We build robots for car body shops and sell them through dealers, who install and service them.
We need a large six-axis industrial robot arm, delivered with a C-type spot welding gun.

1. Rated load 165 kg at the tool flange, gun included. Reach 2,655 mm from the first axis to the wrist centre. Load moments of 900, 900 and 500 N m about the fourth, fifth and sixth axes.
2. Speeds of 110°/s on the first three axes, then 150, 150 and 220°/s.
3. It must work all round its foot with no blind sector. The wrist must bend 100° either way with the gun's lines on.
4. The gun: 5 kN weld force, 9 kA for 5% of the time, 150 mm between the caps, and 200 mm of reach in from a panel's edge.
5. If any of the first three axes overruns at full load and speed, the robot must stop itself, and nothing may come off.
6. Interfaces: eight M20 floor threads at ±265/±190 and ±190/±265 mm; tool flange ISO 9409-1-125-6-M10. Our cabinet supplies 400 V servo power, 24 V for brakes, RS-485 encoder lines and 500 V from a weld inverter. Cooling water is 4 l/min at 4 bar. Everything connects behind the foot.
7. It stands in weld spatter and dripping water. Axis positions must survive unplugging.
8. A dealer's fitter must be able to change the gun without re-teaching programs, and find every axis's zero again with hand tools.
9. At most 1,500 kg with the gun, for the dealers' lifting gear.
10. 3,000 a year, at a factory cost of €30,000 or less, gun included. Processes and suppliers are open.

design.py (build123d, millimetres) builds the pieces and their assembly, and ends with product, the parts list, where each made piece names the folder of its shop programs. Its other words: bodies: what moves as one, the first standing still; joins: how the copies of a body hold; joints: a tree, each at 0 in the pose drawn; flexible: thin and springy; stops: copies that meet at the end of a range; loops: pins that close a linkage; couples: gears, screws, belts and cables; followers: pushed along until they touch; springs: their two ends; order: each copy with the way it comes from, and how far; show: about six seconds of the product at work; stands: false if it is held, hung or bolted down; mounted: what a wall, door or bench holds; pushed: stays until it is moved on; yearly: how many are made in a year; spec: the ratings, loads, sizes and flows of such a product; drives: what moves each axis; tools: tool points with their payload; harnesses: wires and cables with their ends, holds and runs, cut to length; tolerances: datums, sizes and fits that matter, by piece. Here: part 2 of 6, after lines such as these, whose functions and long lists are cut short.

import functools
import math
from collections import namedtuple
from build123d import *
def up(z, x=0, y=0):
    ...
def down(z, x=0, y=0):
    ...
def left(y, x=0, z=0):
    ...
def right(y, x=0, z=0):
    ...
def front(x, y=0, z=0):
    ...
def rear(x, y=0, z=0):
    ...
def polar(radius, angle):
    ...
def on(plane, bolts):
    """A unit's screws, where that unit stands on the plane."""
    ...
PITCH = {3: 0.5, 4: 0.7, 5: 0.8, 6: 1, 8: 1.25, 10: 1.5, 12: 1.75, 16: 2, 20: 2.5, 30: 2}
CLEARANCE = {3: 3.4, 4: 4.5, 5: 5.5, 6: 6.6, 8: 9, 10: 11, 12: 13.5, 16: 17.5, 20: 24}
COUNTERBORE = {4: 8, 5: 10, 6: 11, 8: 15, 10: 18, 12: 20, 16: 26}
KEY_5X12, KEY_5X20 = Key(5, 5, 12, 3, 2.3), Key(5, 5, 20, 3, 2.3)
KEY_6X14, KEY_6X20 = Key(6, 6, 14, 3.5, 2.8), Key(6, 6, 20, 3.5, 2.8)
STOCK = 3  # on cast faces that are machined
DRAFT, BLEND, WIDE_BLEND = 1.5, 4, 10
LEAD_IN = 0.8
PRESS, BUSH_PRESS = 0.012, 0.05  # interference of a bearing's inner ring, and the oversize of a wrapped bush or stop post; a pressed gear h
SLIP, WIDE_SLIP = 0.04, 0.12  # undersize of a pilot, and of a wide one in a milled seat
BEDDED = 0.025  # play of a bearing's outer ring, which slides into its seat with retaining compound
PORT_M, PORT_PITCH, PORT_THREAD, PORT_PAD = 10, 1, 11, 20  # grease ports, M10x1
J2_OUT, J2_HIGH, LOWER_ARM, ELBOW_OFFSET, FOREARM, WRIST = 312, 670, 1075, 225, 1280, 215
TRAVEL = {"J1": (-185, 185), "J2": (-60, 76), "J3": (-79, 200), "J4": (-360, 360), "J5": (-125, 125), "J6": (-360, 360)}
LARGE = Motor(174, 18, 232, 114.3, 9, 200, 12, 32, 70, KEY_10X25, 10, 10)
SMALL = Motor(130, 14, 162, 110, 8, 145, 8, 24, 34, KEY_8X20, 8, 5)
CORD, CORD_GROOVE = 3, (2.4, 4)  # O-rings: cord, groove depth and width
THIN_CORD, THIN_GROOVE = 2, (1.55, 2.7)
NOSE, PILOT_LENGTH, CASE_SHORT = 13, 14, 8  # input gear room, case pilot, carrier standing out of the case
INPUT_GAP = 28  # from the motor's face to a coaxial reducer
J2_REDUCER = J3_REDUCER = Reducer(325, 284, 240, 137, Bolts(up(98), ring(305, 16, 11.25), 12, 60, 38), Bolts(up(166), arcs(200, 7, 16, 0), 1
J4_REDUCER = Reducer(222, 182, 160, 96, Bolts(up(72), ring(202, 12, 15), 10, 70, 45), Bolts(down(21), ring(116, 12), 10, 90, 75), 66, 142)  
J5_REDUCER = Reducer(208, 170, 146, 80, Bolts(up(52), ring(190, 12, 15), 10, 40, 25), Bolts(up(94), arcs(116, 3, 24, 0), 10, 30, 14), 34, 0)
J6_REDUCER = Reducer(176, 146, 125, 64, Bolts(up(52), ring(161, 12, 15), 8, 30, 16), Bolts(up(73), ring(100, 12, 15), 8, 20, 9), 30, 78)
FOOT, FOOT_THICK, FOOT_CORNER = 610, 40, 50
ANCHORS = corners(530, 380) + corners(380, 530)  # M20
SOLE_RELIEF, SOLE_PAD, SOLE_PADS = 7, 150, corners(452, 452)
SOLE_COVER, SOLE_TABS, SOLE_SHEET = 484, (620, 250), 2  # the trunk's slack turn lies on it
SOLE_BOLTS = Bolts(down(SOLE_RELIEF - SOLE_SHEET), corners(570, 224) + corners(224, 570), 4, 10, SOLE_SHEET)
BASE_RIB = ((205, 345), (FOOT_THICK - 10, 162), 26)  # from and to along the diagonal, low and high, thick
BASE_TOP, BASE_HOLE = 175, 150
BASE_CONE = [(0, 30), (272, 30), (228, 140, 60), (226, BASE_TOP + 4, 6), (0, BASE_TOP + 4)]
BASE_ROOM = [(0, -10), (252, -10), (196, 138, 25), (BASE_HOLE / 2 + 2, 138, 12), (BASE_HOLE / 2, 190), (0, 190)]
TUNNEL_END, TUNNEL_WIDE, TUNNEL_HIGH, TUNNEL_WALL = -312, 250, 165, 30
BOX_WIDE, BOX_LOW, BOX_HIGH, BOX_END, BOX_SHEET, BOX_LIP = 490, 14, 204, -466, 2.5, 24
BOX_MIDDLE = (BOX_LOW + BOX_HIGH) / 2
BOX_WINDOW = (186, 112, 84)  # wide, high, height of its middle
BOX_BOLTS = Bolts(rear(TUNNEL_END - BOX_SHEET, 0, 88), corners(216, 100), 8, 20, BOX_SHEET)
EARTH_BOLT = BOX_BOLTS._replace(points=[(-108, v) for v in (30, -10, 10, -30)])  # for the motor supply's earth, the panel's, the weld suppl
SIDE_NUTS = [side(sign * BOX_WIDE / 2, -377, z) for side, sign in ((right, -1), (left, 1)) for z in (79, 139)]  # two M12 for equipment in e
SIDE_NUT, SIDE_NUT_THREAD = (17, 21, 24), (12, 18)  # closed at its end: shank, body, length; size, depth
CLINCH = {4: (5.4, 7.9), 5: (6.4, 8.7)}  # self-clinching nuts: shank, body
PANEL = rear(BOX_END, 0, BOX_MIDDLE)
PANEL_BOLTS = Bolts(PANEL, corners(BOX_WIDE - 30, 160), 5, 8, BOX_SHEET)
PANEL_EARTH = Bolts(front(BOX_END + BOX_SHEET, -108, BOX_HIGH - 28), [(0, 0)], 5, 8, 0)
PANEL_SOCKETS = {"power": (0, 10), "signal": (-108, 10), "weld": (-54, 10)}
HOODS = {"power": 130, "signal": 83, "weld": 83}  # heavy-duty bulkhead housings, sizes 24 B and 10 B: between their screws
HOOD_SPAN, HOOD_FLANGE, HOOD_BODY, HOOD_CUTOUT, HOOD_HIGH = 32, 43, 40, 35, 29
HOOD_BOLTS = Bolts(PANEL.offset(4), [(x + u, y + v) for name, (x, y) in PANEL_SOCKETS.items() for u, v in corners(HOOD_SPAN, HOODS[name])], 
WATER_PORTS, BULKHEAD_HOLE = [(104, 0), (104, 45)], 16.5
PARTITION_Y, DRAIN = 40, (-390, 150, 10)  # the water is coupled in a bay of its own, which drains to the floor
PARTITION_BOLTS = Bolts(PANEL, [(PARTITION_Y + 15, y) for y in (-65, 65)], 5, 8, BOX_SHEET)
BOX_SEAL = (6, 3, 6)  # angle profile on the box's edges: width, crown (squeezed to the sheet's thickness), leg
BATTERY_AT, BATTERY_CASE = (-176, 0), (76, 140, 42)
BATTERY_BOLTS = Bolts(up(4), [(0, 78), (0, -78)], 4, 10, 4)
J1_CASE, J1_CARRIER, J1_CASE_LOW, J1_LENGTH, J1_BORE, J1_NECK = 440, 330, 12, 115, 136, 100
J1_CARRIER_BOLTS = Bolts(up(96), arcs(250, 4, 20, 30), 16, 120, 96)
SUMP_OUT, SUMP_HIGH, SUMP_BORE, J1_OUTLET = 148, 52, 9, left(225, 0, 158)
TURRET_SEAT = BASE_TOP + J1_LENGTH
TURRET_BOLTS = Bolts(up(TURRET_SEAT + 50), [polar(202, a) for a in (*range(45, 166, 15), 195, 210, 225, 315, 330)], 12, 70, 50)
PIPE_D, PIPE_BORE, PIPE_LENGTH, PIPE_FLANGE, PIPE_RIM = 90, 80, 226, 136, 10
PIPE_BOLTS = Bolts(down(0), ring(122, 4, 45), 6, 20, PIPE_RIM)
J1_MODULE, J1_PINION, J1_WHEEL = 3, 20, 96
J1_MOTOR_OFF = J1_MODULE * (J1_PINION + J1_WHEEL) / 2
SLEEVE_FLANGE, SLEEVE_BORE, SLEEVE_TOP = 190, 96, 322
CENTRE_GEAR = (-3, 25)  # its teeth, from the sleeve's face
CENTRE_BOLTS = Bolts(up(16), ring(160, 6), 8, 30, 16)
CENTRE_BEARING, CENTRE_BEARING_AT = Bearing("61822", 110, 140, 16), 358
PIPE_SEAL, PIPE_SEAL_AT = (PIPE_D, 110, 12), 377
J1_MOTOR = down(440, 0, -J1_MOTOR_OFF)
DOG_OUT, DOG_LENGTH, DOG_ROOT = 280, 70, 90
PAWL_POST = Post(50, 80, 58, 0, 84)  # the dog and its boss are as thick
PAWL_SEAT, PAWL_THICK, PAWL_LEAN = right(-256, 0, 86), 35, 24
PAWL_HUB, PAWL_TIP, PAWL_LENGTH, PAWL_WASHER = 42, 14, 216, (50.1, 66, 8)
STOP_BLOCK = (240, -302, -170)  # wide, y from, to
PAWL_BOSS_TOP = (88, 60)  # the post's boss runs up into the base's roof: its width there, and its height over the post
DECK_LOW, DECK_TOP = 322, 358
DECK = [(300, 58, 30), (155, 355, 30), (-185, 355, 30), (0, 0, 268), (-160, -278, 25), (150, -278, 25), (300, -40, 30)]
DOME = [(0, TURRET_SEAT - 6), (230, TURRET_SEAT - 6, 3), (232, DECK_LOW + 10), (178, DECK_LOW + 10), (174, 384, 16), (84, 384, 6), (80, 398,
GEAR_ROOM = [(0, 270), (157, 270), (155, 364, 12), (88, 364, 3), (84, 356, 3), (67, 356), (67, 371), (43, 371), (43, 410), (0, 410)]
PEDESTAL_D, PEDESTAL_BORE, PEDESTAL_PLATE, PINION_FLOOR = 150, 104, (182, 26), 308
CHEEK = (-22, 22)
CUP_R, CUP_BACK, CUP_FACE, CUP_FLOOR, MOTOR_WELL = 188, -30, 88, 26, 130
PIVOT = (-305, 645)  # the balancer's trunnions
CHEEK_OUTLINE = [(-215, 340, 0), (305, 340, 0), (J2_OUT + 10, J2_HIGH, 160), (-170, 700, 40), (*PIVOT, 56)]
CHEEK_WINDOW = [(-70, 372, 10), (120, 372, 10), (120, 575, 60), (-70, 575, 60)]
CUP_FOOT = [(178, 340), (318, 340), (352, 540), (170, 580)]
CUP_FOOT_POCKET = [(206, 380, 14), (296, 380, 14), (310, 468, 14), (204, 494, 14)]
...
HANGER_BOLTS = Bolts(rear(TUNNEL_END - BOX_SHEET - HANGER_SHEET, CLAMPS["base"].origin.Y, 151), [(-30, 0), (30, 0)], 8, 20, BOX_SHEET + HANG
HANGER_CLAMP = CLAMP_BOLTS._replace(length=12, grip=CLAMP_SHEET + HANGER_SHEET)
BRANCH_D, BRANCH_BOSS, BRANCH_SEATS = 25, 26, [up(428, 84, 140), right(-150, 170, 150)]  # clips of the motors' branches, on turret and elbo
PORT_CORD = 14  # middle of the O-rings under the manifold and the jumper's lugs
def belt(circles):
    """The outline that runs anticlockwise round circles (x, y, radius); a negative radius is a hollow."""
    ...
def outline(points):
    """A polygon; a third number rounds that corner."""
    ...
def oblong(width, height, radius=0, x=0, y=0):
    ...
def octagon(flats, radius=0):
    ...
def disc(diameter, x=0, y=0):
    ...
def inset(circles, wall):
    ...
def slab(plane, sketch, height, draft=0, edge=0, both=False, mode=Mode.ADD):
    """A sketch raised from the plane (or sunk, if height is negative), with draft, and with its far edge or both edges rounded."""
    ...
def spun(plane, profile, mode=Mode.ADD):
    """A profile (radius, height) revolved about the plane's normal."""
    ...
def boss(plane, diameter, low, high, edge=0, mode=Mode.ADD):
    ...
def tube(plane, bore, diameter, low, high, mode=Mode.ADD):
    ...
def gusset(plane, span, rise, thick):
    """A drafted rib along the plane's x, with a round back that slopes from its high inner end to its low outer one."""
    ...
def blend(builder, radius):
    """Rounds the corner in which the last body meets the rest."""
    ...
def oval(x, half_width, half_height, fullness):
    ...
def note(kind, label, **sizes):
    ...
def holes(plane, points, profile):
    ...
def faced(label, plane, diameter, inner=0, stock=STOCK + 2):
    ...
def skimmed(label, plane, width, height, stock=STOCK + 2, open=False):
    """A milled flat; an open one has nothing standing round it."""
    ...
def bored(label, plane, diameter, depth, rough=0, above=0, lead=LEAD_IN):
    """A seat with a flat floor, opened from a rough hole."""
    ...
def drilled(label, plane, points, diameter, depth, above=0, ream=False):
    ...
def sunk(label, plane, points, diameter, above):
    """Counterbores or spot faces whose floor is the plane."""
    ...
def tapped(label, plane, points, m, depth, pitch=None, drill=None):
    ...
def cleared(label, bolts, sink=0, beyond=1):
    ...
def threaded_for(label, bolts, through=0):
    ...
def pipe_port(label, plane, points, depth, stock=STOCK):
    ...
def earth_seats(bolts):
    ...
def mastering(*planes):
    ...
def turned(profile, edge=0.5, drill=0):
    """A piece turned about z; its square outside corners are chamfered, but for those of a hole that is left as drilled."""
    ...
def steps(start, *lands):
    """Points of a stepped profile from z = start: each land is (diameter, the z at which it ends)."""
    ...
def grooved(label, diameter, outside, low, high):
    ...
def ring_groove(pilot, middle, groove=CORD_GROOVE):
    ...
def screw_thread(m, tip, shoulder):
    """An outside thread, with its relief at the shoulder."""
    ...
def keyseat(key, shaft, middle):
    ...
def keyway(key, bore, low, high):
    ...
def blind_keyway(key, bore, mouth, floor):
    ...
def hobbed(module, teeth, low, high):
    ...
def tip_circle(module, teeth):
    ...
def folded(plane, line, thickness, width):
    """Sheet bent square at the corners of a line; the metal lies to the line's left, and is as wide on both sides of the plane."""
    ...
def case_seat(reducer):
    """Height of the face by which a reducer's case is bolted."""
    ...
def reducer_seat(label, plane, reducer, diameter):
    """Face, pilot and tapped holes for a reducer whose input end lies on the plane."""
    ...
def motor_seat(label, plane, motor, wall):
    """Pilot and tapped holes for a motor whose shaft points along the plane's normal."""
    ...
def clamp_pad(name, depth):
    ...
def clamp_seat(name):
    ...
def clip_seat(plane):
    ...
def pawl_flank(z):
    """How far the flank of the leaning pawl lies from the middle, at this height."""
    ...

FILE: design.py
@functools.cache
def base_casting():
    with BuildPart() as casting:
        slab(up(SOLE_RELIEF), oblong(FOOT, FOOT, FOOT_CORNER), FOOT_THICK - SOLE_RELIEF, DRAFT, 6)
        spun(Plane.XY, BASE_CONE)
        blend(casting, 14)
        slab(up(SOLE_RELIEF), oblong(170, TUNNEL_WIDE, 14, TUNNEL_END - 7 + 85), TUNNEL_HIGH - SOLE_RELIEF, DRAFT, 8)  # cable tunnel
        for k, middle in enumerate(SOLE_PADS):
            slab(up(SOLE_RELIEF), oblong(SOLE_PAD, SOLE_PAD, FOOT_CORNER - 4, *middle), -SOLE_RELIEF - STOCK, 5)
            gusset(Plane.XY.rotated((0, 0, 45 + 90 * k)), *BASE_RIB)
        wide, outer, inner = STOP_BLOCK
        slab(up(SOLE_RELIEF), oblong(wide, inner - outer, 14, 0, (outer + inner) / 2), TUNNEL_HIGH - SOLE_RELIEF, DRAFT, 6)
        loft([up(z) * oblong(2 * half, 80, 3, 0, PAWL_SEAT.origin.Y + back - 40) for z, half, back in ((FOOT_THICK, PAWL_HUB + 2, 2), (TUNNEL_HIGH, pawl_flank(TUNNEL_HIGH), 5))], ruled=True, mode=Mode.SUBTRACT)
        spun(Plane.XY, BASE_ROOM, Mode.SUBTRACT)
        slab(PAWL_SEAT.offset(-12), belt([(0, 0, PAWL_POST.boss / 2), *((way * PAWL_BOSS_TOP[0] / 2, PAWL_BOSS_TOP[1], 0) for way in (1, -1))]), -PAWL_POST.root - 2)
        slab(up(-10), oblong(240, TUNNEL_WIDE - 2 * TUNNEL_WALL, 20, -240), TUNNEL_HIGH - TUNNEL_WALL + 10, DRAFT, 12, mode=Mode.SUBTRACT)
    return casting.part


def make_base():
    with BuildPart() as base:
        add(base_casting())
        for middle in SOLE_PADS:
            skimmed("sole pad", down(0, *middle), SOLE_PAD + 4, SOLE_PAD + 4, STOCK + 1, open=True)
        drilled("anchor holes", down(0), ANCHORS, CLEARANCE[20], FOOT_THICK + 1)
        sunk("anchor washers", up(FOOT_THICK - 2), ANCHORS, 44, 4)
        bored("carrier pilot", up(BASE_TOP + 4), J1_CARRIER, 4, BASE_HOLE - 4)
        threaded_for("carrier", on(up(BASE_TOP), J1_CARRIER_BOLTS))
        sunk("sump's O-ring", up(BASE_TOP - CORD_GROOVE[0]), [(0, SUMP_OUT)], PORT_CORD + CORD_GROOVE[1], CORD_GROOVE[0])
        drilled("sump", up(BASE_TOP - CORD_GROOVE[0]), [(0, SUMP_OUT)], SUMP_BORE, BASE_TOP - CORD_GROOVE[0] - J1_OUTLET.origin.Z)
        pipe_port("J1 grease outlet", J1_OUTLET, [(0, 0)], J1_OUTLET.origin.Y - SUMP_OUT + 5, 5)
        skimmed("connector box face", rear(TUNNEL_END, 0, TUNNEL_HIGH / 2), TUNNEL_WIDE + 20, TUNNEL_HIGH + 20, 9, open=True)
        threaded_for("connector box", BOX_BOLTS)
        threaded_for("earth screw", EARTH_BOLT)
        threaded_for("clamp bracket", HANGER_BOLTS)
        faced("pawl's washer", PAWL_SEAT.offset(-PAWL_WASHER[2]), PAWL_WASHER[1] + 4, stock=PAWL_WASHER[2])
        bored("pawl's post", PAWL_SEAT.offset(-PAWL_WASHER[2]), PAWL_POST.d, PAWL_POST.root - PAWL_WASHER[2])
        threaded_for("sole cover", SOLE_BOLTS)
        mastering(front(228, 0, 162))
    return base.part


def make_sole_cover():
    with BuildPart() as cover:
        for sketch in (disc(SOLE_COVER), oblong(*SOLE_TABS, 12), oblong(*SOLE_TABS[::-1], 12)):
            slab(Plane.XY, sketch, SOLE_SHEET)
        drilled("screws", up(SOLE_SHEET), SOLE_BOLTS.points, CLEARANCE[SOLE_BOLTS.m], SOLE_SHEET)
    return cover.part


def make_stop_pawl():
    with BuildPart() as pawl:
        slab(Plane.XY, belt([(0, 0, PAWL_HUB), (0, PAWL_LENGTH, PAWL_TIP)]), PAWL_THICK)
        bored("post", up(PAWL_THICK), PAWL_POST.d + 0.3, PAWL_THICK + 1)
    return pawl.part


def make_stop_dog():
    with BuildPart() as dog:
        turned([(0, -DOG_ROOT), *steps(-DOG_ROOT, (PAWL_POST.d + BUSH_PRESS, DOG_LENGTH)), (0, DOG_LENGTH)], 1.5)
    return dog.part


def clinch_holes(label, bolts):
    drilled(label, bolts.plane.offset(-bolts.grip), bolts.points, CLINCH[bolts.m][0], BOX_SHEET)


def make_connector_box():
    side, back = BOX_WIDE / 2, BOX_END + BOX_SHEET
    with BuildPart() as box:
        folded(up(BOX_MIDDLE), [(back, BOX_LIP - side), (back, -side), (TUNNEL_END, -side), (TUNNEL_END, side), (back, side), (back, side - BOX_LIP)], BOX_SHEET, BOX_HIGH - BOX_LOW - 4 * BOX_SHEET)
        slab(rear(TUNNEL_END, 0, BOX_WINDOW[2]), oblong(*BOX_WINDOW[:2], 12), BOX_SHEET, mode=Mode.SUBTRACT)
        cleared("base screws", BOX_BOLTS)
        cleared("earth screw", EARTH_BOLT)
        cleared("clamp bracket", HANGER_BOLTS)
        clinch_holes("panel", PANEL_BOLTS)
        for seat in SIDE_NUTS:
            drilled("equipment nut", seat, [(0, 0)], SIDE_NUT[0], BOX_SHEET)
    return box.part


def battery_plane():
    return Plane(PANEL.location * Pos(*BATTERY_AT))


def make_connector_panel():
    with BuildPart() as panel:
        folded(right(0), [(TUNNEL_END, BOX_HIGH), (BOX_END, BOX_HIGH), (BOX_END, BOX_LOW), (TUNNEL_END, BOX_LOW)], BOX_SHEET, BOX_WIDE)
        for name, at in PANEL_SOCKETS.items():
            slab(PANEL, oblong(HOOD_CUTOUT, HOODS[name] - 18, 3, *at), -BOX_SHEET, mode=Mode.SUBTRACT)
        drilled("bulkhead fittings and battery leads", PANEL, WATER_PORTS + [BATTERY_AT], BULKHEAD_HOLE, BOX_SHEET)
        cleared("box screws", PANEL_BOLTS)
        clinch_holes("sockets", HOOD_BOLTS)
        clinch_holes("battery case", on(battery_plane(), BATTERY_BOLTS))
        clinch_holes("earth screw", PANEL_EARTH)
        cleared("partition screws", PARTITION_BOLTS)
        drilled("drain", down(BOX_LOW, *DRAIN[:2]), [(0, 0)], DRAIN[2], BOX_SHEET)
    return panel.part


def make_partition():
    back = BOX_END + BOX_SHEET
    with BuildPart() as partition:
        folded(up(BOX_MIDDLE), [(back, PARTITION_Y + BOX_LIP), (back, PARTITION_Y), (TUNNEL_END - BOX_SEAL[0] - 0.5, PARTITION_Y)], BOX_SHEET, BOX_HIGH - BOX_LOW - 4 * BOX_SHEET)
        clinch_holes("panel", PARTITION_BOLTS)
    return partition.part


def saddle_clamp(room):
    side, end = room / 2, CLAMP_LENGTH / 2
    with BuildPart() as clamp:
        folded(right(0), [(-end, 0), (-side, 0), (-side, room), (side, room), (side, 0), (end, 0)], CLAMP_SHEET, CLAMP_WIDE)
        cleared("screws", CLAMP_BOLTS)
    return clamp.part


def make_clamp_bracket():
    seat, top = CLAMPS["base"].origin, HANGER_BOLTS.plane.origin
    with BuildPart() as bracket:
        folded(right(seat.Y), [(top.X, top.Z + 14), (top.X, seat.Z), (seat.X + CLAMP_WIDE / 2 + 3, seat.Z)], HANGER_SHEET, CLAMP_LENGTH)
        cleared("base screws", HANGER_BOLTS)
        cleared("clamp screws", on(CLAMPS["base"], HANGER_CLAMP))
    return bracket.part


def make_trunk_clamp():
    return saddle_clamp(CLAMP_ROOMS["Trunk clamp"])


def make_cable_clamp():
    return saddle_clamp(CLAMP_ROOMS["Cable clamp"])


# ================================================================ J1
def make_cable_pipe():
    with BuildPart() as pipe:
        turned([(PIPE_BORE / 2, 0, 3), *steps(0, (PIPE_FLANGE - SLIP, PIPE_RIM), (PIPE_D, PIPE_LENGTH)), (PIPE_BORE / 2, PIPE_LENGTH, 2)], 1.5)
        cleared("flange", PIPE_BOLTS)
    return pipe.part


def make_centre_gear():
    seat = CENTRE_BEARING_AT - SLEEVE_TOP
    top = seat + CENTRE_BEARING.width
    with BuildPart() as gear:
        turned(steps(CENTRE_GEAR[0], (tip_circle(J1_MODULE, J1_WHEEL), CENTRE_GEAR[1]), (CENTRE_BEARING.bore + 8, seat), (CENTRE_BEARING.bore + PRESS, top))
               + steps(top, (SLEEVE_BORE, 0), (SLEEVE_FLANGE, CENTRE_GEAR[0])))
        cleared("sleeve screws", CENTRE_BOLTS, CENTRE_GEAR[1] - CENTRE_BOLTS.grip)
        hobbed(J1_MODULE, J1_WHEEL, *CENTRE_GEAR)
    return gear.part


def key_middle(motor):
    return motor.shaft_length - 3 - motor.key.length / 2


def motor_pinion(motor, module, teeth, low, high):
    """Keyed on the motor's shaft, and drawn against its end by one screw; z from the motor's face."""
    hub, start, web = motor.shaft + 16, motor.shaft_length - motor.key.length - 4, motor.shaft_length + motor.web
    nose = [(hub, web)] if web > high else []
    well = [] if nose else [(COUNTERBORE[motor.end_m] + 1, web)]
    turned(steps(start, (hub, low), (tip_circle(module, teeth), high), *nose)
           + steps(max(web, high), *well, (CLEARANCE[motor.end_m], motor.shaft_length), (motor.shaft, start)), drill=CLEARANCE[motor.end_m])
    blind_keyway(motor.key, motor.shaft, start, motor.shaft_length)
    hobbed(module, teeth, low, high)


def make_j1_pinion():
    reach = J1_MOTOR.origin.Z - SLEEVE_TOP
    with BuildPart() as pinion:
        motor_pinion(LARGE, J1_MODULE, J1_PINION, reach - CENTRE_GEAR[1] - 2, reach - CENTRE_GEAR[0] + 2)
    return pinion.part


# ================================================================ turret
@functools.cache
def turret_casting():
    j2 = left(0, J2_OUT, J2_HIGH)
    pedestal = up(0, 0, -J1_MOTOR_OFF)
    pad = J1_MOTOR.origin.Z + STOCK
    with BuildPart() as casting:
        slab(up(DECK_LOW), belt(DECK), DECK_TOP - DECK_LOW, DRAFT, 4)
        slab(right(BRACKET[1]), belt(BRACKET_OUTLINE), BRACKET[1] - BRACKET[0], edge=8, both=True)
        blend(casting, WIDE_BLEND)
        slab(right(CHEEK[1]), belt(CHEEK_OUTLINE) - outline(CHEEK_WINDOW), CHEEK[1] - CHEEK[0], edge=8, both=True)
        blend(casting, WIDE_BLEND)
        spun(Plane.XY, DOME)
        blend(casting, BLEND)
        slab(right(CUP_FACE - 8), outline(CUP_FOOT), CUP_FACE - 8, edge=8, both=True)
        slab(right(CUP_FACE), outline(CUP_FOOT_POCKET), CUP_FACE - 14, DRAFT, 8, mode=Mode.SUBTRACT)
        spun(j2, [(0, CUP_BACK), (CUP_R - 4, CUP_BACK, 16), (CUP_R, CUP_FACE + STOCK), (0, CUP_FACE + STOCK)])
        blend(casting, WIDE_BLEND)
        for side, angle in STOP_LUGS.items():
            slab(right(CUP_FACE - 4, J2_OUT, J2_HIGH), outline([(u, side * v, r) for u, v, r in STOP_LUG]).rotate(Axis.Z, angle), STOP_LUG_THICK, edge=5, both=True)
            blend(casting, BLEND)
        boss(left(BRACKET[0] + 5, *PIVOT), PIVOT_BOSS, 0, PIVOT_BOSSES[1][1] + STOCK - BRACKET[0] - 5)
        blend(casting, WIDE_BLEND)
        boss(left(0, *PIVOT), PIVOT_BOSS, 0, PIVOT_BOSSES[0][1], 3)
        blend(casting, BLEND)
        boss(pedestal, PEDESTAL_D, DECK_LOW + 5, pad - 5)
        blend(casting, BLEND)
        slab(pedestal.offset(pad), oblong(PEDESTAL_PLATE[0], PEDESTAL_PLATE[0], 18), -PEDESTAL_PLATE[1] - STOCK, edge=6)
        blend(casting, BLEND)
        clamp_pad("turret", 39)
        blend(casting, WIDE_BLEND)
        boss(BRANCH_SEATS[0], BRANCH_BOSS, -62, STOCK)
        slab(CHEEK_PAD.offset(-28), oblong(80, 26, 12), 28, DRAFT, 2)
        boss(up(DECK_LOW, 0, DOG_OUT), PAWL_POST.boss, 10, DOG_ROOT + POST_FLOOR, 6)
        blend(casting, BLEND)
        slab(down(DECK_LOW, 0, DOG_OUT), disc(PAWL_POST.d - 2 * STOCK), STOCK - DOG_ROOT, DRAFT / 3, 4, mode=Mode.SUBTRACT)
        for holes_x in (FORK_HOLES[1][0], FORK_HOLES[4][0]):
            slab(right(FORK_FACE + 40, holes_x, FORK_HIGH), oblong(80, 36, 8), 40 + STOCK + 1)
        spun(Plane.XY, GEAR_ROOM, Mode.SUBTRACT)
        spun(pedestal, [(0, PINION_FLOOR), (40, PINION_FLOOR, 5), (42, 360), (PEDESTAL_BORE / 2, 380), (PEDESTAL_BORE / 2, pad + 5), (0, pad + 5)], Mode.SUBTRACT)
        spun(j2, [(0, CUP_BACK - 5), (MOTOR_WELL + 8, CUP_BACK - 5), (MOTOR_WELL + 3, -STOCK, 4), (52, -STOCK), (52, CUP_FLOOR), (J2_REDUCER.pilot / 2 - 5, CUP_FLOOR, 12),
                  (J2_REDUCER.pilot / 2 - STOCK, CUP_FACE + 8), (0, CUP_FACE + 8)], Mode.SUBTRACT)
    return casting.part


def trunnion_seats():
    return [right(PIVOT_BOSSES[0][0], *PIVOT), left(PIVOT_BOSSES[1][1], *PIVOT)]


def make_turret():
    with BuildPart() as turret:
        add(turret_casting())
        bored("J1 case pilot", down(TURRET_SEAT - 6), J1_CASE, 6, 306)
        bored("centre gear bearing", down(CENTRE_BEARING_AT - 2), CENTRE_BEARING.outer + BEDDED, CENTRE_BEARING.width + 2, 84)
        bored("inner ring relief", down(PIPE_SEAL_AT - 3), CENTRE_BEARING.outer - 10, 3, 84, lead=0)
        bored("pipe seal", down(PIPE_SEAL_AT), PIPE_SEAL[1], PIPE_SEAL[2], 84)
        bored("pipe passage", down(PIPE_SEAL_AT + PIPE_SEAL[2]), PIPE_D + 4, 10, 84, lead=0)
        cleared("J1 case screws", TURRET_BOLTS, DECK_TOP - TURRET_BOLTS.plane.origin.Z + 1)
        skimmed("J1 motor face", up(J1_MOTOR.origin.Z, 0, -J1_MOTOR_OFF), PEDESTAL_PLATE[0] + 4, PEDESTAL_PLATE[0] + 4)
        motor_seat("J1 motor", J1_MOTOR, LARGE, LARGE.pilot_length + 3)
        clamp_seat("turret")
        clip_seat(BRANCH_SEATS[0])
        earth_seats(TURRET_EARTH)
        pipe_port("J1 grease ports", up(382), J1_PORTS, 22)
        reducer_seat("J2 reducer", left(INPUT_GAP, J2_OUT, J2_HIGH), J2_REDUCER, 2 * CUP_R + 4)
        faced("J2 motor face", right(0, J2_OUT, J2_HIGH), 2 * MOTOR_WELL - 6, 100)
        motor_seat("J2 motor", left(0, J2_OUT, J2_HIGH), LARGE, CUP_FLOOR + 1)
        pipe_port("J2 grease inlet", right(0, J2_OUT, J2_HIGH), [J2_INLET], CUP_FLOOR + 2, 0)
        for seat in trunnion_seats():
            faced("trunnion pin face", seat, PIVOT_BOSS + 2)
            bored("trunnion pin", seat, PIN_D, PIVOT_BOSSES[0][1] - PIVOT_BOSSES[0][0] + 1)
            threaded_for("trunnion pin", on(seat, PIN_BOLTS))
        skimmed("fork-lift pads", right(FORK_FACE, -5, FORK_HIGH - 3), 400, 56, STOCK + 2)
        tapped("fork-lift bracket", right(FORK_FACE, 0, FORK_HIGH), FORK_HOLES, 12, 20)
        tapped("equipment pad", CHEEK_PAD, CHEEK_PAD_HOLES, 12, 20)
        bored("stop dog", down(DECK_LOW, 0, DOG_OUT), PAWL_POST.d, DOG_ROOT)
        mastering(front(232, 0, TURRET_SEAT + 10), front(J2_OUT + CUP_R + 1, CUP_FACE - 20, J2_HIGH))
    return turret.part


# ================================================================ lower arm
def arm_body(wall=0):
    """The arm's skin, or with a wall the room inside it: its side outline, drafted from the parting, between its curved outer and inner faces."""
    with BuildPart(mode=Mode.PRIVATE) as body:
        for height in (130, -130):
            slab(right(ARM_PARTING), belt(inset(ARM_OUTLINE, wall)), height, DRAFT)
        flanks = [(p[1] - wall, p[0] + wall / 2, *p[2:]) for p in ARM_OUTSIDE] + [(p[1] + wall, p[0], *p[2:]) for p in ARM_INSIDE[::-1]]
        slab(front(-300), outline(flanks), 600, mode=Mode.INTERSECT)
        for way, radius in zip((1, -1), () if wall else ARM_EDGES):
            skin = Shell([face for face in body.faces() if way * face.normal_at().Y > 0.5])
            rim = [edge for edge in skin.edges() if sum(edge in face.edges() for face in skin.faces()) == 1]
            fillet(rim, radius)
    return body.part


@functools.cache
def arm_room():
    with BuildPart() as room:
        add(arm_body(ARM_WALL))
        slab(right(ARM_PARTING + CRANK_WIDE / 2 - ARM_WALL), belt(CRANK_ROOM), CRANK_WIDE - 2 * ARM_WALL - 20)
        slab(right(400), oblong(600, ARM_HOLLOW[1] - ARM_HOLLOW[0], 0, 0, sum(ARM_HOLLOW) / 2), 400, mode=Mode.INTERSECT)
        spun(left(0), HUB_METAL, Mode.SUBTRACT)
        boss(left(0, 0, LOWER_ARM), 2 * (ELBOW_R - 10), 0, 400, mode=Mode.SUBTRACT)
        boss(left(90, *J2_STOP), POST.boss + 12, 0, POST.root + 2 * POST_FLOOR, 10, Mode.SUBTRACT)  # metal round the stop post
        for ends in ARM_WINDOWS:
            slab(right(ARM_FACE + 20), belt([(*end, WINDOW_R) for end in ends]), 50)
        boss(left(ARM_FACE, *CORE_HOLE[:2]), 2 * CORE_HOLE[2], -30, 20)
        for seat in INNER_HOLES:
            boss(seat, INNER_HOLE_D, -30, 20)
    return room.part


@functools.cache
def arm_skin():
    with BuildPart() as skin:
        add(arm_body())
        for height in (CRANK_WIDE / 2, -CRANK_WIDE / 2):
            slab(right(ARM_PARTING), belt(CRANK_OUTLINE), height, DRAFT, 5)
        clamp_pad("shoulder", ARM_FACE + 8 - ARM_PARTING)
        blend(skin, BLEND)
        clamp_pad("arm", 14)
        blend(skin, BLEND)
        spun(J2_POST, [(0, -14), (POST.boss / 2 + 2, -14), (POST.boss / 2, STOCK), (0, STOCK)])
        slab(J2_POST.offset(STOCK), disc(POST.d - 2 * STOCK), -POST.root, DRAFT / 3, 4, mode=Mode.SUBTRACT)
        spun(left(0), SKIRT_ROOM, Mode.SUBTRACT)
        spun(left(0, 0, LOWER_ARM), DISH, Mode.SUBTRACT)
        slab(rear(-HUB_R - 2 - STOCK, BALANCER_Y), oblong(CLEVIS - 2 * STOCK, 260), 100, mode=Mode.SUBTRACT)
    return skin.part

J2_CARRIER = Plane(left(INPUT_GAP).location * Rot(0, 0, -15))  # in the arm's frame, as is the next
J3_CARRIER = left(J3_MOTOR_FACE + INPUT_GAP, 0, LOWER_ARM)
ROD_PIN_SEAT = left(BALANCER_Y + CRANK_WIDE / 2 - STOCK, -CRANK)
J3_OUTLET = J3_CARRIER.offset(J3_REDUCER.carrier_bolts.plane.origin.Z)


def make_lower_arm():
    with BuildPart() as arm:
        add(arm_skin())
        add(arm_room(), mode=Mode.SUBTRACT)
        for label, carrier, reducer, sink in (("J2", J2_CARRIER, J2_REDUCER, 17), ("J3", J3_CARRIER, J3_REDUCER, 7)):
            bored(f"{label} carrier pilot", right(carrier.origin.Y + reducer.length - 4, 0, carrier.origin.Z), reducer.carrier, 4)
            cleared(f"{label} carrier screws", on(carrier, reducer.carrier_bolts), sink)
        pipe_port("J2 grease outlet", left(HUB_FACE - 2, *J2_OUTLET), [(0, 0)], 45)
        pipe_port("J3 grease outlet", J3_OUTLET, [(0, 0)], 31, 7)
        faced("rod pin face", ROD_PIN_SEAT, PIN_FLANGE + 4)
        bored("rod pin", ROD_PIN_SEAT, PIN_D, CRANK_WIDE - STOCK + 1)
        threaded_for("rod pin", on(ROD_PIN_SEAT, PIN_BOLTS))
        skimmed("clevis", rear(-HUB_R - 2, BALANCER_Y, 25), CLEVIS, 200, CRANK + 56 - HUB_R - 2)
        faced("stop post face", J2_POST, POST.boss + 6)
        bored("stop post", J2_POST, POST.d, POST.root)
        mastering(front(HUB_R, 126), rear(-ELBOW_R - 1, 200, LOWER_ARM))
        clamp_seat("shoulder")
        clamp_seat("arm")
        earth_seats(ARM_EARTH)
        tapped("equipment holes", left(ARM_FACE), [(x, -z) for x, z in ARM_TAPS], 8, ARM_WALL - 5)
    return arm.part


def stop_post(size):
    with BuildPart() as post:
        turned([(0, -size.root), *steps(-size.root, (size.d + BUSH_PRESS, POST_LENGTH - POST_HEAD), (size.head, POST_LENGTH)), (0, POST_LENGTH)], 1)
        tapped("puller", up(POST_LENGTH), [(0, 0)], 16, 20)
    return post.part


def stop_buffer(size):
    with BuildPart() as buffer:
        tube(Plane.XY, size.d, size.buffer, 0, POST_LENGTH - POST_HEAD)
    return buffer.part


def make_pawl_post():
    return stop_post(PAWL_POST)


def make_stop_post():
    return stop_post(POST)


def make_stop_buffer():
    return stop_buffer(POST)


def make_elbow_post():
    return stop_post(ELBOW_POST)


def make_elbow_buffer():
    return stop_buffer(ELBOW_POST)


# ================================================================ balancer
@functools.cache
def can_skin():
    end, mouth = CAN_REAR - STOCK, CAN_MOUTH + STOCK
    with BuildPart() as skin:
        spun(Plane.XY, [(0, end), (CAN_PAD / 2, end), (CAN_PAD / 2 + 4, end + 16, 4), (CAN_D / 2, end + 19, 28), (CAN_D / 2, mouth), (0, mouth)])
        slab(up(mouth), octagon(CAN_FLATS, 30), CAN_COLLAR - mouth, edge=4)
        blend(skin, WIDE_BLEND)
        for side in (left, right):
            boss(side(0), PIVOT_BOSS, CAN_BORE / 2 - 10, TRUNNION_FACE + STOCK)
            blend(skin, 5)
    return skin.part


@functools.cache
def can_room():
    floor = CAN_REAR + CAN_END
    with BuildPart() as room:
        spun(Plane.XY, [(0, CAN_REAR - 10), (CAN_HOLE / 2, CAN_REAR - 10), (CAN_HOLE / 2, floor, 4), (CAN_BORE / 2, floor, 6), (CAN_BORE / 2, CAN_MOUTH + 10), (0, CAN_MOUTH + 10)])
    return room.part


def make_balancer_can():
    with BuildPart() as can:
        add(can_skin())
        add(can_room(), mode=Mode.SUBTRACT)
        faced("mouth", up(CAN_MOUTH), CAN_FLATS + 30, CAN_BORE - 4)
        bored("front plate pilot", up(CAN_MOUTH), CAN_PILOT, 6, CAN_BORE - 2)
        threaded_for("front plate", on(up(CAN_MOUTH), PLATE_BOLTS))
        faced("rear cover face", down(CAN_REAR), CAN_PAD + 10, CAN_HOLE - 4)
        threaded_for("rear cover", on(down(CAN_REAR), LID_BOLTS))
        tapped("jacking screws", down(CAN_REAR), JACK_HOLES, JACK_M, CAN_END + 2 * PITCH[JACK_M])
        for seat in (left(TRUNNION_FACE), right(-TRUNNION_FACE)):
            faced("trunnion face", seat, PIVOT_BOSS + 4)
            bored("trunnion bush", seat, BUSH_D, TRUNNION_BUSH)
    return can.part


@functools.cache
def front_plate_casting():
    (_, _), (inner, step), (core, _) = SPRING_STEPS
    shelf = SPRING_SEAT - step - STOCK
    spigots = [(core / 2 + STOCK - 0.5, -PLATE_HUB, 2), (core / 2 + STOCK, shelf), (inner / 2 + STOCK - 0.5, shelf, 2), (inner / 2 + STOCK, -PLATE_PILOT)]
    with BuildPart() as casting:
        slab(up(-STOCK), octagon(CAN_FLATS, 30), PLATE_THICK + STOCK, DRAFT, 3)
        spun(Plane.XY, [(0, -PLATE_HUB), *spigots,
                        (CAN_PILOT / 2 + STOCK, -PLATE_PILOT), (CAN_PILOT / 2 + STOCK + 1, 0), (GUIDE_FLANGE / 2 + 6, 0), (GUIDE_FLANGE / 2 + 4, PLATE_THICK + 1 + STOCK), (0, PLATE_THICK + 1 + STOCK)])
        spun(Plane.XY, [(0, -21), (GUIDE_D / 2 + 4, -21), (GUIDE_D / 2 - STOCK, -14), (GUIDE_D / 2 - STOCK - 1, -STOCK), (GUIDE_D / 2 - STOCK, 35), (0, 35)], Mode.SUBTRACT)
    return casting.part


GUIDE_SEAT = up(PLATE_THICK + 1)


def spigot(label, plane, diameter, outside, height):
    """A pilot that stands on a machined face."""
    note("spigot", label, plane=plane, d=diameter, outside=outside, height=height)
    spun(plane, [(diameter / 2, 0), (outside / 2, 0), (outside / 2, height + 1), (diameter / 2 - LEAD_IN - 1, height + 1), (diameter / 2, height - LEAD_IN)], Mode.SUBTRACT)


def ring_seat(label, plane, inner, outside, stock):
    note("seat", label, plane=plane, inner=inner, outside=outside, stock=stock)
    tube(plane, inner, outside, 0, stock, Mode.SUBTRACT)


def make_front_plate():
    with BuildPart() as plate:
        add(front_plate_casting())
        spigot("can pilot", down(0), CAN_PILOT - WIDE_SLIP, CAN_FLATS + 30, PLATE_PILOT)
        for (inner, _), foot, top in zip(SPRING_STEPS, SPRING_FEET, (PLATE_PILOT, 2 * PLATE_PILOT, PLATE_HUB)):
            ring_seat("spring seat", down(SPRING_SEAT - foot), inner, inner + SPRING_WELL - SPRING_STEPS[0][0], SPRING_SEAT - foot + top)
        faced("guide bush face", GUIDE_SEAT, GUIDE_FLANGE + 14, 40)
        bored("guide bush", GUIDE_SEAT, GUIDE_D, PLATE_THICK + PLATE_HUB, GUIDE_D - 2 * STOCK - 2)
        threaded_for("guide bush", on(GUIDE_SEAT, GUIDE_BOLTS))
        cleared("can screws", PLATE_BOLTS, PLATE_THICK - PLATE_BOLTS.grip + 1, STOCK + 1)
    return plate.part


def make_guide_bush():
    (seat, length), (tail, head), (_, wiper, wide), top = ROD_BUSH, ROD_BUSHES_AT, ROD_WIPER, GUIDE_NOSE[1]
    with BuildPart() as bush:
        turned(steps(tail, (GUIDE_D - SLIP, 0), (GUIDE_FLANGE, GUIDE_RIM), GUIDE_NOSE) + steps(top, (wiper, top - wide), (seat, head), (ROD_D + 2, tail + length), (seat, tail)), LEAD_IN)
        cleared("flange", GUIDE_BOLTS)
    return bush.part


def make_balancer_rod():
    eye, nut = ROD_THREADS
    with BuildPart() as rod:
        turned([(0, -ROD_LENGTH - nut), *steps(-ROD_LENGTH - nut, (ROD_M, -ROD_LENGTH), (ROD_D - 0.06, 0), (ROD_M, eye)), (0, eye)], 1.5)
        screw_thread(ROD_M, eye, 0)
        screw_thread(ROD_M, -ROD_LENGTH - nut, -ROD_LENGTH - 17)
    return rod.part


def make_rod_eye():
    with BuildPart() as eye:
        profiled(left(EYE_WIDE / 2), belt([(0, 0, EYE_R), (EYE_NECK / 2 - 3, EYE_LENGTH - 3, 3), (3 - EYE_NECK / 2, EYE_LENGTH - 3, 3)]), EYE_WIDE)
        bored("bush", left(EYE_WIDE / 2), BUSH_D, EYE_WIDE + 1)
        tapped("rod", down(-EYE_LENGTH), [(0, 0)], ROD_M, ROD_THREADS[0] + 2)
    return eye.part


def profiled(plane, sketch, thickness):
    """A plate milled all round, under the plane."""
    note("profile", "outline", plane=plane, sketch=sketch, depth=thickness)
    slab(plane, sketch, -thickness)


def make_spring_disc():
    with BuildPart() as seat:
        turned(steps(-DISC_THICK, (DISC_D, 0), *SPRING_STEPS) + steps(SPRING_STEPS[-1][1], (ROD_M + 0.2, -DISC_THICK)), 1)
    return seat.part


def make_spring(name):
    wire, outside = SPRINGS[name][:2]
    with BuildPart() as spring:
        tube(Plane.XY, outside - 2 * wire, outside, 0, SPRING_FITTED[name])
    return spring.part


def make_outer_spring():
    return make_spring("Outer spring")


def make_inner_spring():
    return make_spring("Inner spring")


def make_core_spring():
    return make_spring("Core spring")


def make_rear_cover():
    with BuildPart() as cover:
        slab(Plane.XY, disc(LID_D), LID_THICK)
        cleared("screws", LID_BOLTS)
    return cover.part


def flanged_pin(length):
    turned([(0, -length), *steps(-length, (PIN_D - SLIP, 0), (PIN_FLANGE, PIN_RIM)), (0, PIN_RIM)], 1)
    cleared("flange", PIN_BOLTS)
    tapped("puller", up(PIN_RIM), [(0, 0)], 12, 16)


def make_trunnion_pin():
    with BuildPart() as pin:
        flanged_pin(PIVOT_BOSSES[1][1] - BALANCER_Y - TRUNNION_FACE + TRUNNION_BUSH - 0.5)
    return pin.part


def make_rod_pin():
    with BuildPart() as pin:
        flanged_pin(CRANK_WIDE - 2 * STOCK)
    return pin.part


# ================================================================ elbow
def wrist_motor(axis):
    y, z = WRIST_MOTORS[axis]
    return front(GEARBOX[0], y, ELBOW_OFFSET + z)


@functools.cache
def elbow_casting():
    back, face = J3_MOTOR_FACE - STOCK, J3_MOTOR_FACE + INPUT_GAP + case_seat(J3_REDUCER) + STOCK
    floor, foot = J3_MOTOR_FACE + CUP_FLOOR, -ELBOW_POST.root - POST_FLOOR
    axis, (root, nose, crown) = front(0, 0, ELBOW_OFFSET), PINION_LOBE
    with BuildPart(mode=Mode.PRIVATE) as leg:
        spun(left(0), [(0, back), (MOTOR_WELL - 2, back), (MOTOR_WELL + 2, back + 8), (ELBOW_CUP_R - 3, back + 12, 16), (ELBOW_CUP_R, face), (0, face)])
        slab(right(ELBOW_WEB[1]), outline(ELBOW_WEB_OUTLINE), ELBOW_WEB[1] - ELBOW_WEB[0], edge=6, both=True)
        blend(leg, BLEND)
    with BuildPart() as casting:
        spun(axis, GEARBOX_DRUM)
        for name, end in PINION_ENDS.items():
            tip = end + LOBE_WALL - GEARBOX[0]
            spun(wrist_motor(name), [(0, MOTOR_PLATE / 2), (root, MOTOR_PLATE / 2), (nose, tip, crown), (0, tip)])
        slab(axis.offset(GEARBOX[0] - STOCK), outline(MOTOR_PLATE_OUTLINE), MOTOR_PLATE + STOCK, edge=3)
        blend(casting, 5)
        slab(front(GEARBOX[1] + STOCK), outline(APRON_OUTLINE), -APRON - STOCK, edge=5)
        add(leg.part)
        boss(BRANCH_SEATS[1], BRANCH_BOSS, -30, STOCK)
        for port in GEARBOX_PORTS[1]:
            slab(GEARBOX_PORTS[0].offset(-14), disc(PORT_PAD + 8, *port), 14 + STOCK, DRAFT, 2)
        for x in sorted({x for x, _ in ELBOW_PAD_HOLES}):
            slab(up(ELBOW_PAD - 36), oblong(26, 116, 12, x), 36 + STOCK)
            slab(ELBOW_SIDE_PAD.offset(-42), oblong(26, 88, 12, x), 42, DRAFT, 2)
        spun(J3_POST, [(0, foot), (ELBOW_POST.boss / 2 + 2, foot, 8), (ELBOW_POST.boss / 2, -2, 3), (ELBOW_POST.buffer / 2, -2), (ELBOW_POST.buffer / 2 - 2, STOCK), (0, STOCK)])
        slab(J3_POST.offset(STOCK), disc(ELBOW_POST.d - 2 * STOCK), -ELBOW_POST.root, DRAFT, 4, mode=Mode.SUBTRACT)
        add(gearbox_room(), mode=Mode.SUBTRACT)
        spun(left(0), [(0, back - 5), (52, back - 5), (52, floor), (J3_REDUCER.pilot / 2 - 5, floor, 12), (J3_REDUCER.pilot / 2 - STOCK, face + 5), (0, face + 5)], Mode.SUBTRACT)
    return casting.part


def gearbox_room():
    axis, (low, high) = front(0, 0, ELBOW_OFFSET), GEARBOX_ROOM
    with BuildPart(mode=Mode.PRIVATE) as room:
        spun(axis, [(0, low), (WHEEL_ROOM / 2, low, 6), (WHEEL_ROOM / 2, high, 6), (0, high)])
        boss(axis, ROOT_PILOT - 2 * STOCK, high - 5, GEARBOX[1] + 10)
        for name, end in PINION_ENDS.items():
            mouth, floor = SMALL.pilot / 2 - 6, end - GEARBOX[0]
            spun(wrist_motor(name), [(0, -10), (mouth, -10), (mouth, SMALL.pilot_length + 4), (PINION_ROOM / 2, MOTOR_PLATE + 6), (PINION_ROOM / 2, floor, 6), (0, floor)])
        boss(J3_POST, ELBOW_POST.boss - 12, -ELBOW_POST.root - POST_FLOOR, 0, mode=Mode.SUBTRACT)  # metal round the stop post
    return room.part


GEARBOX_PORTS = up(ELBOW_OFFSET + 122, 182), [(0, WRIST_MOTORS[axis][0]) for axis in ("J4", "J5")]


def make_elbow_housing():
    root = front(GEARBOX[1], 0, ELBOW_OFFSET)
    small = WHEEL_BEARINGS["J6"]
    with BuildPart() as housing:
        add(elbow_casting())
        reducer_seat("J3 reducer", left(J3_MOTOR_FACE + INPUT_GAP), J3_REDUCER, J3_REDUCER.flange + 3)
        faced("stop post face", J3_POST, ELBOW_POST.buffer + 2)
        bored("stop post", J3_POST, ELBOW_POST.d, ELBOW_POST.root)
        mastering(rear(-ELBOW_CUP_R - 1, 80))
        faced("J3 motor face", right(J3_MOTOR_FACE), 2 * MOTOR_WELL - 6, 100)
        motor_seat("J3 motor", left(J3_MOTOR_FACE), LARGE, CUP_FLOOR + 1)
        pipe_port("J3 grease inlet", right(J3_MOTOR_FACE), [J3_INLET], CUP_FLOOR + 3, 0)
        clip_seat(BRANCH_SEATS[1])
        tapped("side pads", ELBOW_SIDE_PAD, ELBOW_SIDE_HOLES, PAD_M, PAD_DEPTH)
        skimmed("forearm face", front(GEARBOX[1], 14, 175), 310, 390, open=True)
        bored("O-ring recess", root, ROOT_PILOT + 2 * CORD_GROOVE[1], CORD_GROOVE[0], ROOT_PILOT - 2 * STOCK - 2, lead=0)
        bored("forearm pilot", root.offset(-CORD_GROOVE[0]), ROOT_PILOT, GEARBOX[1] - GEARBOX_ROOM[1] - 1, ROOT_PILOT - 2 * STOCK - 2)
        faced("floor behind the wheels", front(WHEEL_FLOOR, 0, ELBOW_OFFSET), WHEEL_TIP + 6, stock=STOCK)
        bored("rear wheel bearing", front(WHEEL_FLOOR, 0, ELBOW_OFFSET), small.outer + BEDDED, WHEEL_FLOOR - REAR_BEARING_AT)
        bored("inner ring relief", front(REAR_BEARING_AT, 0, ELBOW_OFFSET), small.outer - 6, 1.5, lead=0)
        tapped("forearm", root, ROOT_BOLTS.points, ROOT_BOLTS.m, ROOT_THREAD, drill=ROOT_DRILL)
        threaded_for("earth screw", ELBOW_EARTH, APRON)
        threaded_for("motors clamp", on(CLAMPS["motors"], CLAMP_BOLTS))
        threaded_for("sleeve bracket", BRACKET_BOLTS)
        for name, (y, z) in WRIST_MOTORS.items():
            skimmed(f"{name} motor face", rear(GEARBOX[0], y, ELBOW_OFFSET + z), SMALL.square + 12, SMALL.square + 12, STOCK + 1)
            motor_seat(f"{name} motor", wrist_motor(name), SMALL, SMALL.pilot_length + 2)
        skimmed("equipment pads", up(ELBOW_PAD, 189), 110, 130)
        tapped("equipment pads", up(ELBOW_PAD), ELBOW_PAD_HOLES, PAD_M, PAD_DEPTH)
        pipe_port("gearbox grease ports", *GEARBOX_PORTS, 20)
    return housing.part


def make_sleeve_bracket():
    """z from the elbow housing's front face."""
    seat = Plane(front(GEARBOX[1]).location.inverse())
    with BuildPart() as bracket:
        slab(Plane.XY, belt(BRACKET_SHAPE), BRACKET_SHEET)
        cleared("screws", on(seat, BRACKET_BOLTS))
        threaded_for("clamp", on(seat, on(CLAMPS["elbow"], CLAMP_BOLTS)), BRACKET_SHEET)
    return bracket.part


def wrist_pinion(axis):
    low = WHEEL_AT[axis] - GEARBOX[0] - 1
    with BuildPart() as pinion:
        motor_pinion(SMALL, WRIST_MODULE, WRIST_PINION, low, low + WHEEL_WIDE + 2)
    return pinion.part


def make_j4_pinion():
    return wrist_pinion("J4")


def make_j5_pinion():
    return wrist_pinion("J5")


def make_j6_pinion():
    return wrist_pinion("J6")


WHEEL_TIP = tip_circle(WRIST_MODULE, WRIST_WHEEL)


def make_j6_gear():
    bearing, low = WHEEL_BEARINGS["J6"], WHEEL_AT["J6"]
    shaft, _, floor = SHAFTS["J6"]
    seat, shoulder, end = bearing.bore + PRESS, bearing.bore + 5, WHEEL_AT["J5"] + bearing.width
    with BuildPart() as wheel:
        turned(steps(REAR_BEARING_AT, (seat, REAR_BEARING_AT + bearing.width), (shoulder, low), (WHEEL_TIP, low + WHEEL_WIDE), (shoulder, WHEEL_AT["J5"]), (seat, end))
               + steps(end, (shaft, floor), (shaft - 5, REAR_BEARING_AT)), drill=shaft - 5)
        keyway(KEY_5X20, shaft, REAR_BEARING_AT, end)
        hobbed(WRIST_MODULE, WRIST_WHEEL, low, low + WHEEL_WIDE)
    return wheel.part


def hollow_wheel(axis, inner, seat_at, end, passage):
    """A wheel that carries the bearing of the wheel behind it, and takes a drive tube in its keyed bore."""
    bearing, inner, low = WHEEL_BEARINGS[axis], WHEEL_BEARINGS[inner], WHEEL_AT[axis]
    shaft, _, floor = SHAFTS[axis]
    turned(steps(low, (WHEEL_TIP, low + WHEEL_WIDE), (inner.outer + 12, floor + 4), (bearing.bore + 6, seat_at), (bearing.bore + PRESS, end))
           + steps(end, (shaft, floor), (passage, floor - 3), (inner.outer - 7, low + inner.width), (inner.outer + BEDDED, low)))
    keyway(KEY_6X20, shaft, low, end)
    hobbed(WRIST_MODULE, WRIST_WHEEL, low, low + WHEEL_WIDE)


def make_j5_gear():
    with BuildPart() as wheel:
        hollow_wheel("J5", "J6", WHEEL_AT["J4"], SHAFTS["J5"][2] + 23, SHAFTS["J6"][0] + 6)
    return wheel.part


def make_j4_gear():
    with BuildPart() as wheel:
        hollow_wheel("J4", "J5", ROOT_BEARING_AT, ROOT_BEARING_AT + WHEEL_BEARINGS["J4"].width, SHAFTS["J4"][1])
    return wheel.part


# ================================================================ forearm and drive shafts
SOCKET_DEPTH = 42  # for the J4 tube in its reducer
SHAFT_ENDS = {"J4": J4_AT + SOCKET_DEPTH - END_FLOAT, "J5": FOREARM - J5_PINION.nose, "J6": FOREARM - MITRE.nose}
# As the wrist goes on, the keys' round ends find their ways one by one: J6 at 32 before home, J4 at 28, J5 at 20. Each wheel is turned through its motor's open seat.
SHAFT_KEYS = {"J4": [(KEY_6X20, SHAFTS["J4"][2] + 14), (KEY_6X20, SHAFT_ENDS["J4"] - J4_NOSE[1] - 12.5)],
              "J5": [(KEY_6X20, SHAFTS["J5"][2] + 13.5), (J5_PINION.key, FOREARM - J5_PINION.end + 2 + J5_PINION.key.length / 2)],
              "J6": [(KEY_5X20, SHAFTS["J6"][2] + 14), (MITRE.key, FOREARM - MITRE_KEY)]}
NEEDLES_AT = [SHAFT_ENDS["J5"] - NEEDLE.width - behind_nose for behind_nose in (0, NEEDLE_SPAN)]
THRUST_WASHER_AT = NEEDLES_AT[0] - THRUST_WASHER[2]
NEEDLE_SEAT = NEEDLE.width + NEEDLE_SPAN + 1 + NEEDLE_SEAL[2]
CIRCLIP_AT = {"J5": J4_FACE + 4, "J6": THRUST_WASHER_AT - SLIP}  # behind the quill's rear bearing, and behind the thrust washer


def drive_shaft(axis, loose, *lands):
    """A slip fit from the rear end as far as "loose", and then the lands of its nose."""
    outside, bore, floor = SHAFTS[axis]
    start = floor + END_FLOAT
    turned([(bore / 2, start, 0), *steps(start, (outside - SLIP, loose), *lands), (bore / 2, SHAFT_ENDS[axis], 0)])
    for key, middle in SHAFT_KEYS[axis]:
        keyseat(key, outside, middle)


def circlip_groove(axis):
    groove, _, width, _ = CIRCLIPS[axis]
    grooved("circlip groove", groove, SHAFTS[axis][0], CIRCLIP_AT[axis] - width, CIRCLIP_AT[axis])


def make_j4_shaft():
    with BuildPart() as shaft:
        drive_shaft("J4", SHAFT_ENDS["J4"] - J4_NOSE[1], (J4_NOSE[0] - WIDE_SLIP, SHAFT_ENDS["J4"]))
        ring_groove(J4_NOSE[0], SHAFT_ENDS["J4"] - J4_NOSE_CORD, THIN_GROOVE)
    return shaft.part


def make_j5_shaft():
    with BuildPart() as shaft:
        drive_shaft("J5", CIRCLIP_AT["J5"], (J5_PINION.bore + PRESS, SHAFT_ENDS["J5"]))
        circlip_groove("J5")
        bored("needle bearing", up(SHAFT_ENDS["J5"]), NEEDLE.outer - PRESS, NEEDLE_SEAT, SHAFTS["J5"][1], lead=0.5)
        holes(up(SHAFT_ENDS["J5"] - NEEDLE_SEAT), [(0, 0)], [(NEEDLE.outer / 2 - 2.2, -1.2), (NEEDLE.outer / 2 - 0.2, 0)])  # the drill's point
    return shaft.part


def make_j6_shaft():
    with BuildPart() as shaft:
        drive_shaft("J6", SHAFT_ENDS["J5"] - NEEDLE_SEAT - 2, (NEEDLE_JOURNAL, FOREARM - MITRE.end), (MITRE.bore + PRESS, SHAFT_ENDS["J6"]))
        circlip_groove("J6")
    return shaft.part


FOREARM_END = J4_AT + case_seat(J4_REDUCER)


def forearm_rows(count=28):
    """Sections at even steps: x, half width, half height, fullness."""
    (start, *_), (end, *_) = FOREARM_FLARES
    for x in (start + (end - start) * k / count for k in range(count + 1)):
        share, radius = max((max(0, 1 - abs(x - at) / length) ** 2, radius) for at, radius, length in FOREARM_FLARES)
        yield x, *(waist + share * (round_end - waist) for waist, round_end in zip(FOREARM_WAIST, (radius, radius, 2)))


@functools.cache
def forearm_skin():
    root, end = GEARBOX[1], FOREARM_END + STOCK
    with BuildPart() as skin:
        loft([oval(*row) for row in forearm_rows()])
        spun(front(root), [(0, -ROOT_SPIGOT - STOCK), (ROOT_PILOT / 2 + STOCK, -ROOT_SPIGOT - STOCK), (ROOT_PILOT / 2 + STOCK, -STOCK), (ROOT_D / 2, -STOCK), (ROOT_D / 2, ROOT_THICK + 2, 3), (0, ROOT_THICK + 6)])
        spun(front(0), [(0, end - 42), (J4_REDUCER.flange / 2 + 1, end - 38, 4), (J4_REDUCER.flange / 2 + 1, end), (0, end)])
        for x in FOREARM_PADS:
            slab(up(60), oblong(30, FOREARM_PAD_SPAN + 30, 14, x), FOREARM_PAD_HIGH + STOCK - 60, 3)
    return skin.part


@functools.cache
def forearm_room():
    neck, mouth = FOREARM_NECK / 2, J4_REDUCER.pilot / 2 - STOCK
    with BuildPart() as room:
        loft([oval(J4_WALL[0] if x > 890 else max(x, 262), w - FOREARM_WALL, h - FOREARM_WALL - 3, n) for x, w, h, n in list(forearm_rows())[:-2]])
        spun(front(0), [(0, GEARBOX[1] - 20), (neck, GEARBOX[1] - 20), (neck, 890), (J4_WALL_HOLE / 2, 890), (J4_WALL_HOLE / 2, J4_WALL[1] + STOCK),
                        (mouth - 7, J4_WALL[1] + STOCK, 8), (mouth, 956), (mouth, FOREARM_END + 10), (0, FOREARM_END + 10)])
    return room.part


def make_forearm():
    bearing, end = WHEEL_BEARINGS["J4"], GEARBOX[1] - ROOT_SPIGOT
    with BuildPart() as forearm:
        add(forearm_skin())
        add(forearm_room(), mode=Mode.SUBTRACT)
        faced("spigot end", rear(end), ROOT_PILOT + 10, 70)
        spigot("gearbox pilot", rear(GEARBOX[1]), ROOT_PILOT - WIDE_SLIP, ROOT_D + 4, ROOT_SPIGOT)
        bored("J4 wheel bearing", rear(end), bearing.outer + BEDDED, ROOT_BEARING_AT + bearing.width + 0.5 - end, bearing.outer - 12)
        drilled("gearbox screws", rear(GEARBOX[1]), ROOT_BOLTS.points, CLEARANCE[ROOT_BOLTS.m], ROOT_THICK + 4)
        back_faced("screw seats", ROOT_BOLTS.plane.offset(-ROOT_BOLTS.washer), 202, ROOT_D + 4, 6)
        faced("J4 seal face", front(J4_WALL[1]), J4_SEAL[1] + 12, J4_WALL_HOLE - 4)
        bored("J4 seal", front(J4_WALL[1]), *J4_SEAL[1:], J4_WALL_HOLE - 2)
        for pad in J4_PORTS:
            pipe_port("J4 grease port", pad, [(0, 0)], 27)
        mastering(left(J4_REDUCER.flange / 2 + 2, FOREARM_END - 15))
        reducer_seat("J4 reducer", front(J4_AT), J4_REDUCER, J4_REDUCER.flange + 6)
        for x in FOREARM_PADS:
            skimmed("equipment pad", up(FOREARM_PAD_HIGH, x), 40, FOREARM_PAD_SPAN + 40)
        tapped("equipment pads", up(FOREARM_PAD_HIGH), [(x, way * FOREARM_PAD_SPAN / 2) for x in FOREARM_PADS for way in (1, -1)], PAD_M, PAD_DEPTH)
    return forearm.part


def back_faced(label, plane, inner, outside, stock):
    """A ring face behind a flange, cut from the side."""
    note("back", label, plane=Plane(plane.origin, plane.x_dir, -plane.z_dir), inner=inner, outside=outside, stock=stock)
    tube(plane, inner, outside, 0, stock, Mode.SUBTRACT)


# ================================================================ wrist
@functools.cache
def wrist_casting():
    face = -J5_AT + case_seat(J5_REDUCER) + STOCK
    pilot, shroud, back = J5_REDUCER.pilot / 2 - STOCK, J5_REDUCER.flange / 2 - 2, -J5_DISC_BACK
    with BuildPart() as casting:
        spun(front(0), NECK)
        for limit in TRAVEL["J5"]:
            cross_barrel(left(0, *polar(CROSS_OFFSET, limit)), FOLD_GAP, Mode.SUBTRACT)
        spun(right(0), [(0, -BARREL_END - STOCK), (BARREL_R - 8, -BARREL_END - STOCK), (BARREL_R + 6, back, 24), (J5_DISC_R - 22, back + 2, 20), (J5_DISC_R, back + 14, 8),
                        (J5_DISC_R, SHROUD_END + STOCK), (0, SHROUD_END + STOCK)])
        spun(front(0), NECK_ROOM, Mode.SUBTRACT)
        spun(right(0), [(0, -70), (CARTRIDGE_D / 2 - STOCK, -70), (CARTRIDGE_D / 2 - STOCK, -40), (BARREL_BORE / 2 - 10, -40, 8), (BARREL_BORE / 2 + 2, -J5_AT - 2), (61, -J5_AT - 2),
                        (63, -J5_AT + NOSE - 2), (pilot, -J5_AT + NOSE - 2), (pilot, face), (shroud, face), (shroud, SHROUD_END + 8), (0, SHROUD_END + 8)], Mode.SUBTRACT)
    return casting.part

def cross_barrel(plane, over=0, mode=Mode.ADD):
    (floor, radius, corner), *rest = CROSS_BARREL
    spun(plane, [(0, floor - over), (radius + over, floor - over, corner + over), *((r + over, y - over / 4) for y, r in rest), (0, rest[-1][0] - over / 4)], mode)


def make_wrist_body():
    with BuildPart() as body:
        add(wrist_casting())
        bolts = on(front(J4_AT - FOREARM), J4_REDUCER.carrier_bolts)
        bored("J4 carrier pilot", rear(WRIST_ROOT - 3), J4_REDUCER.carrier, 3, NECK_BORE - 4, STOCK + 2)
        bored("quill flange", rear(WRIST_ROOT), QUILL_FLANGE + 1, QUILL_RIM, NECK_BORE - 4, lead=0)
        bored("quill", rear(WRIST_ROOT + QUILL_RIM), QUILL_D, QUILL_SEAT + 2, NECK_BORE - 4)
        threaded_for("quill", on(front(WRIST_ROOT), QUILL_BOLTS))
        threaded_for("J4 carrier", bolts)
        mastering(left(NECK[1][0] + 1, WRIST_ROOT + 12), up(J5_DISC_R + 1, 0, J5_AT - 19))
        seat = right(J5_AT).offset(case_seat(J5_REDUCER))
        faced("shroud's rim", right(-SHROUD_END), 2 * J5_DISC_R + 4, J5_REDUCER.flange - 6)
        bored("shroud", right(-SHROUD_END), J5_REDUCER.flange + 2, SHROUD_END + seat.origin.Y, J5_REDUCER.pilot - 2 * STOCK - 2)
        bored("J5 reducer pilot", seat, J5_REDUCER.pilot, PILOT_LENGTH + 1, J5_REDUCER.pilot - 2 * STOCK - 2)
        threaded_for("J5 reducer case", on(right(J5_AT), J5_REDUCER.case_bolts))
        faced("cartridge face", left(BARREL_END), 2 * BARREL_R + 4, 40)
        bored("cartridge", left(BARREL_END), CARTRIDGE_D, 17, CARTRIDGE_D - 2 * STOCK - 2)
        threaded_for("cartridge", on(left(0), SEALED_BOLTS))
    return body.part


HOUSING_FRONT = J6_AT + case_seat(J6_REDUCER)


def side_case(wall=0):
    """Corners of the side case and its cover."""
    start, end, half, cut = wall - CASE_R, HOUSING_FRONT - 1 - wall, CASE_R - wall, CASE_CHAMFER - wall * (2 - math.sqrt(2))
    side = [(start, cut - half), (start + cut, -half), (end - cut, -half), (end, cut - half)]
    return [(x, y, 14 - wall) for x, y in side + [(x, -y) for x, y in side[::-1]]]
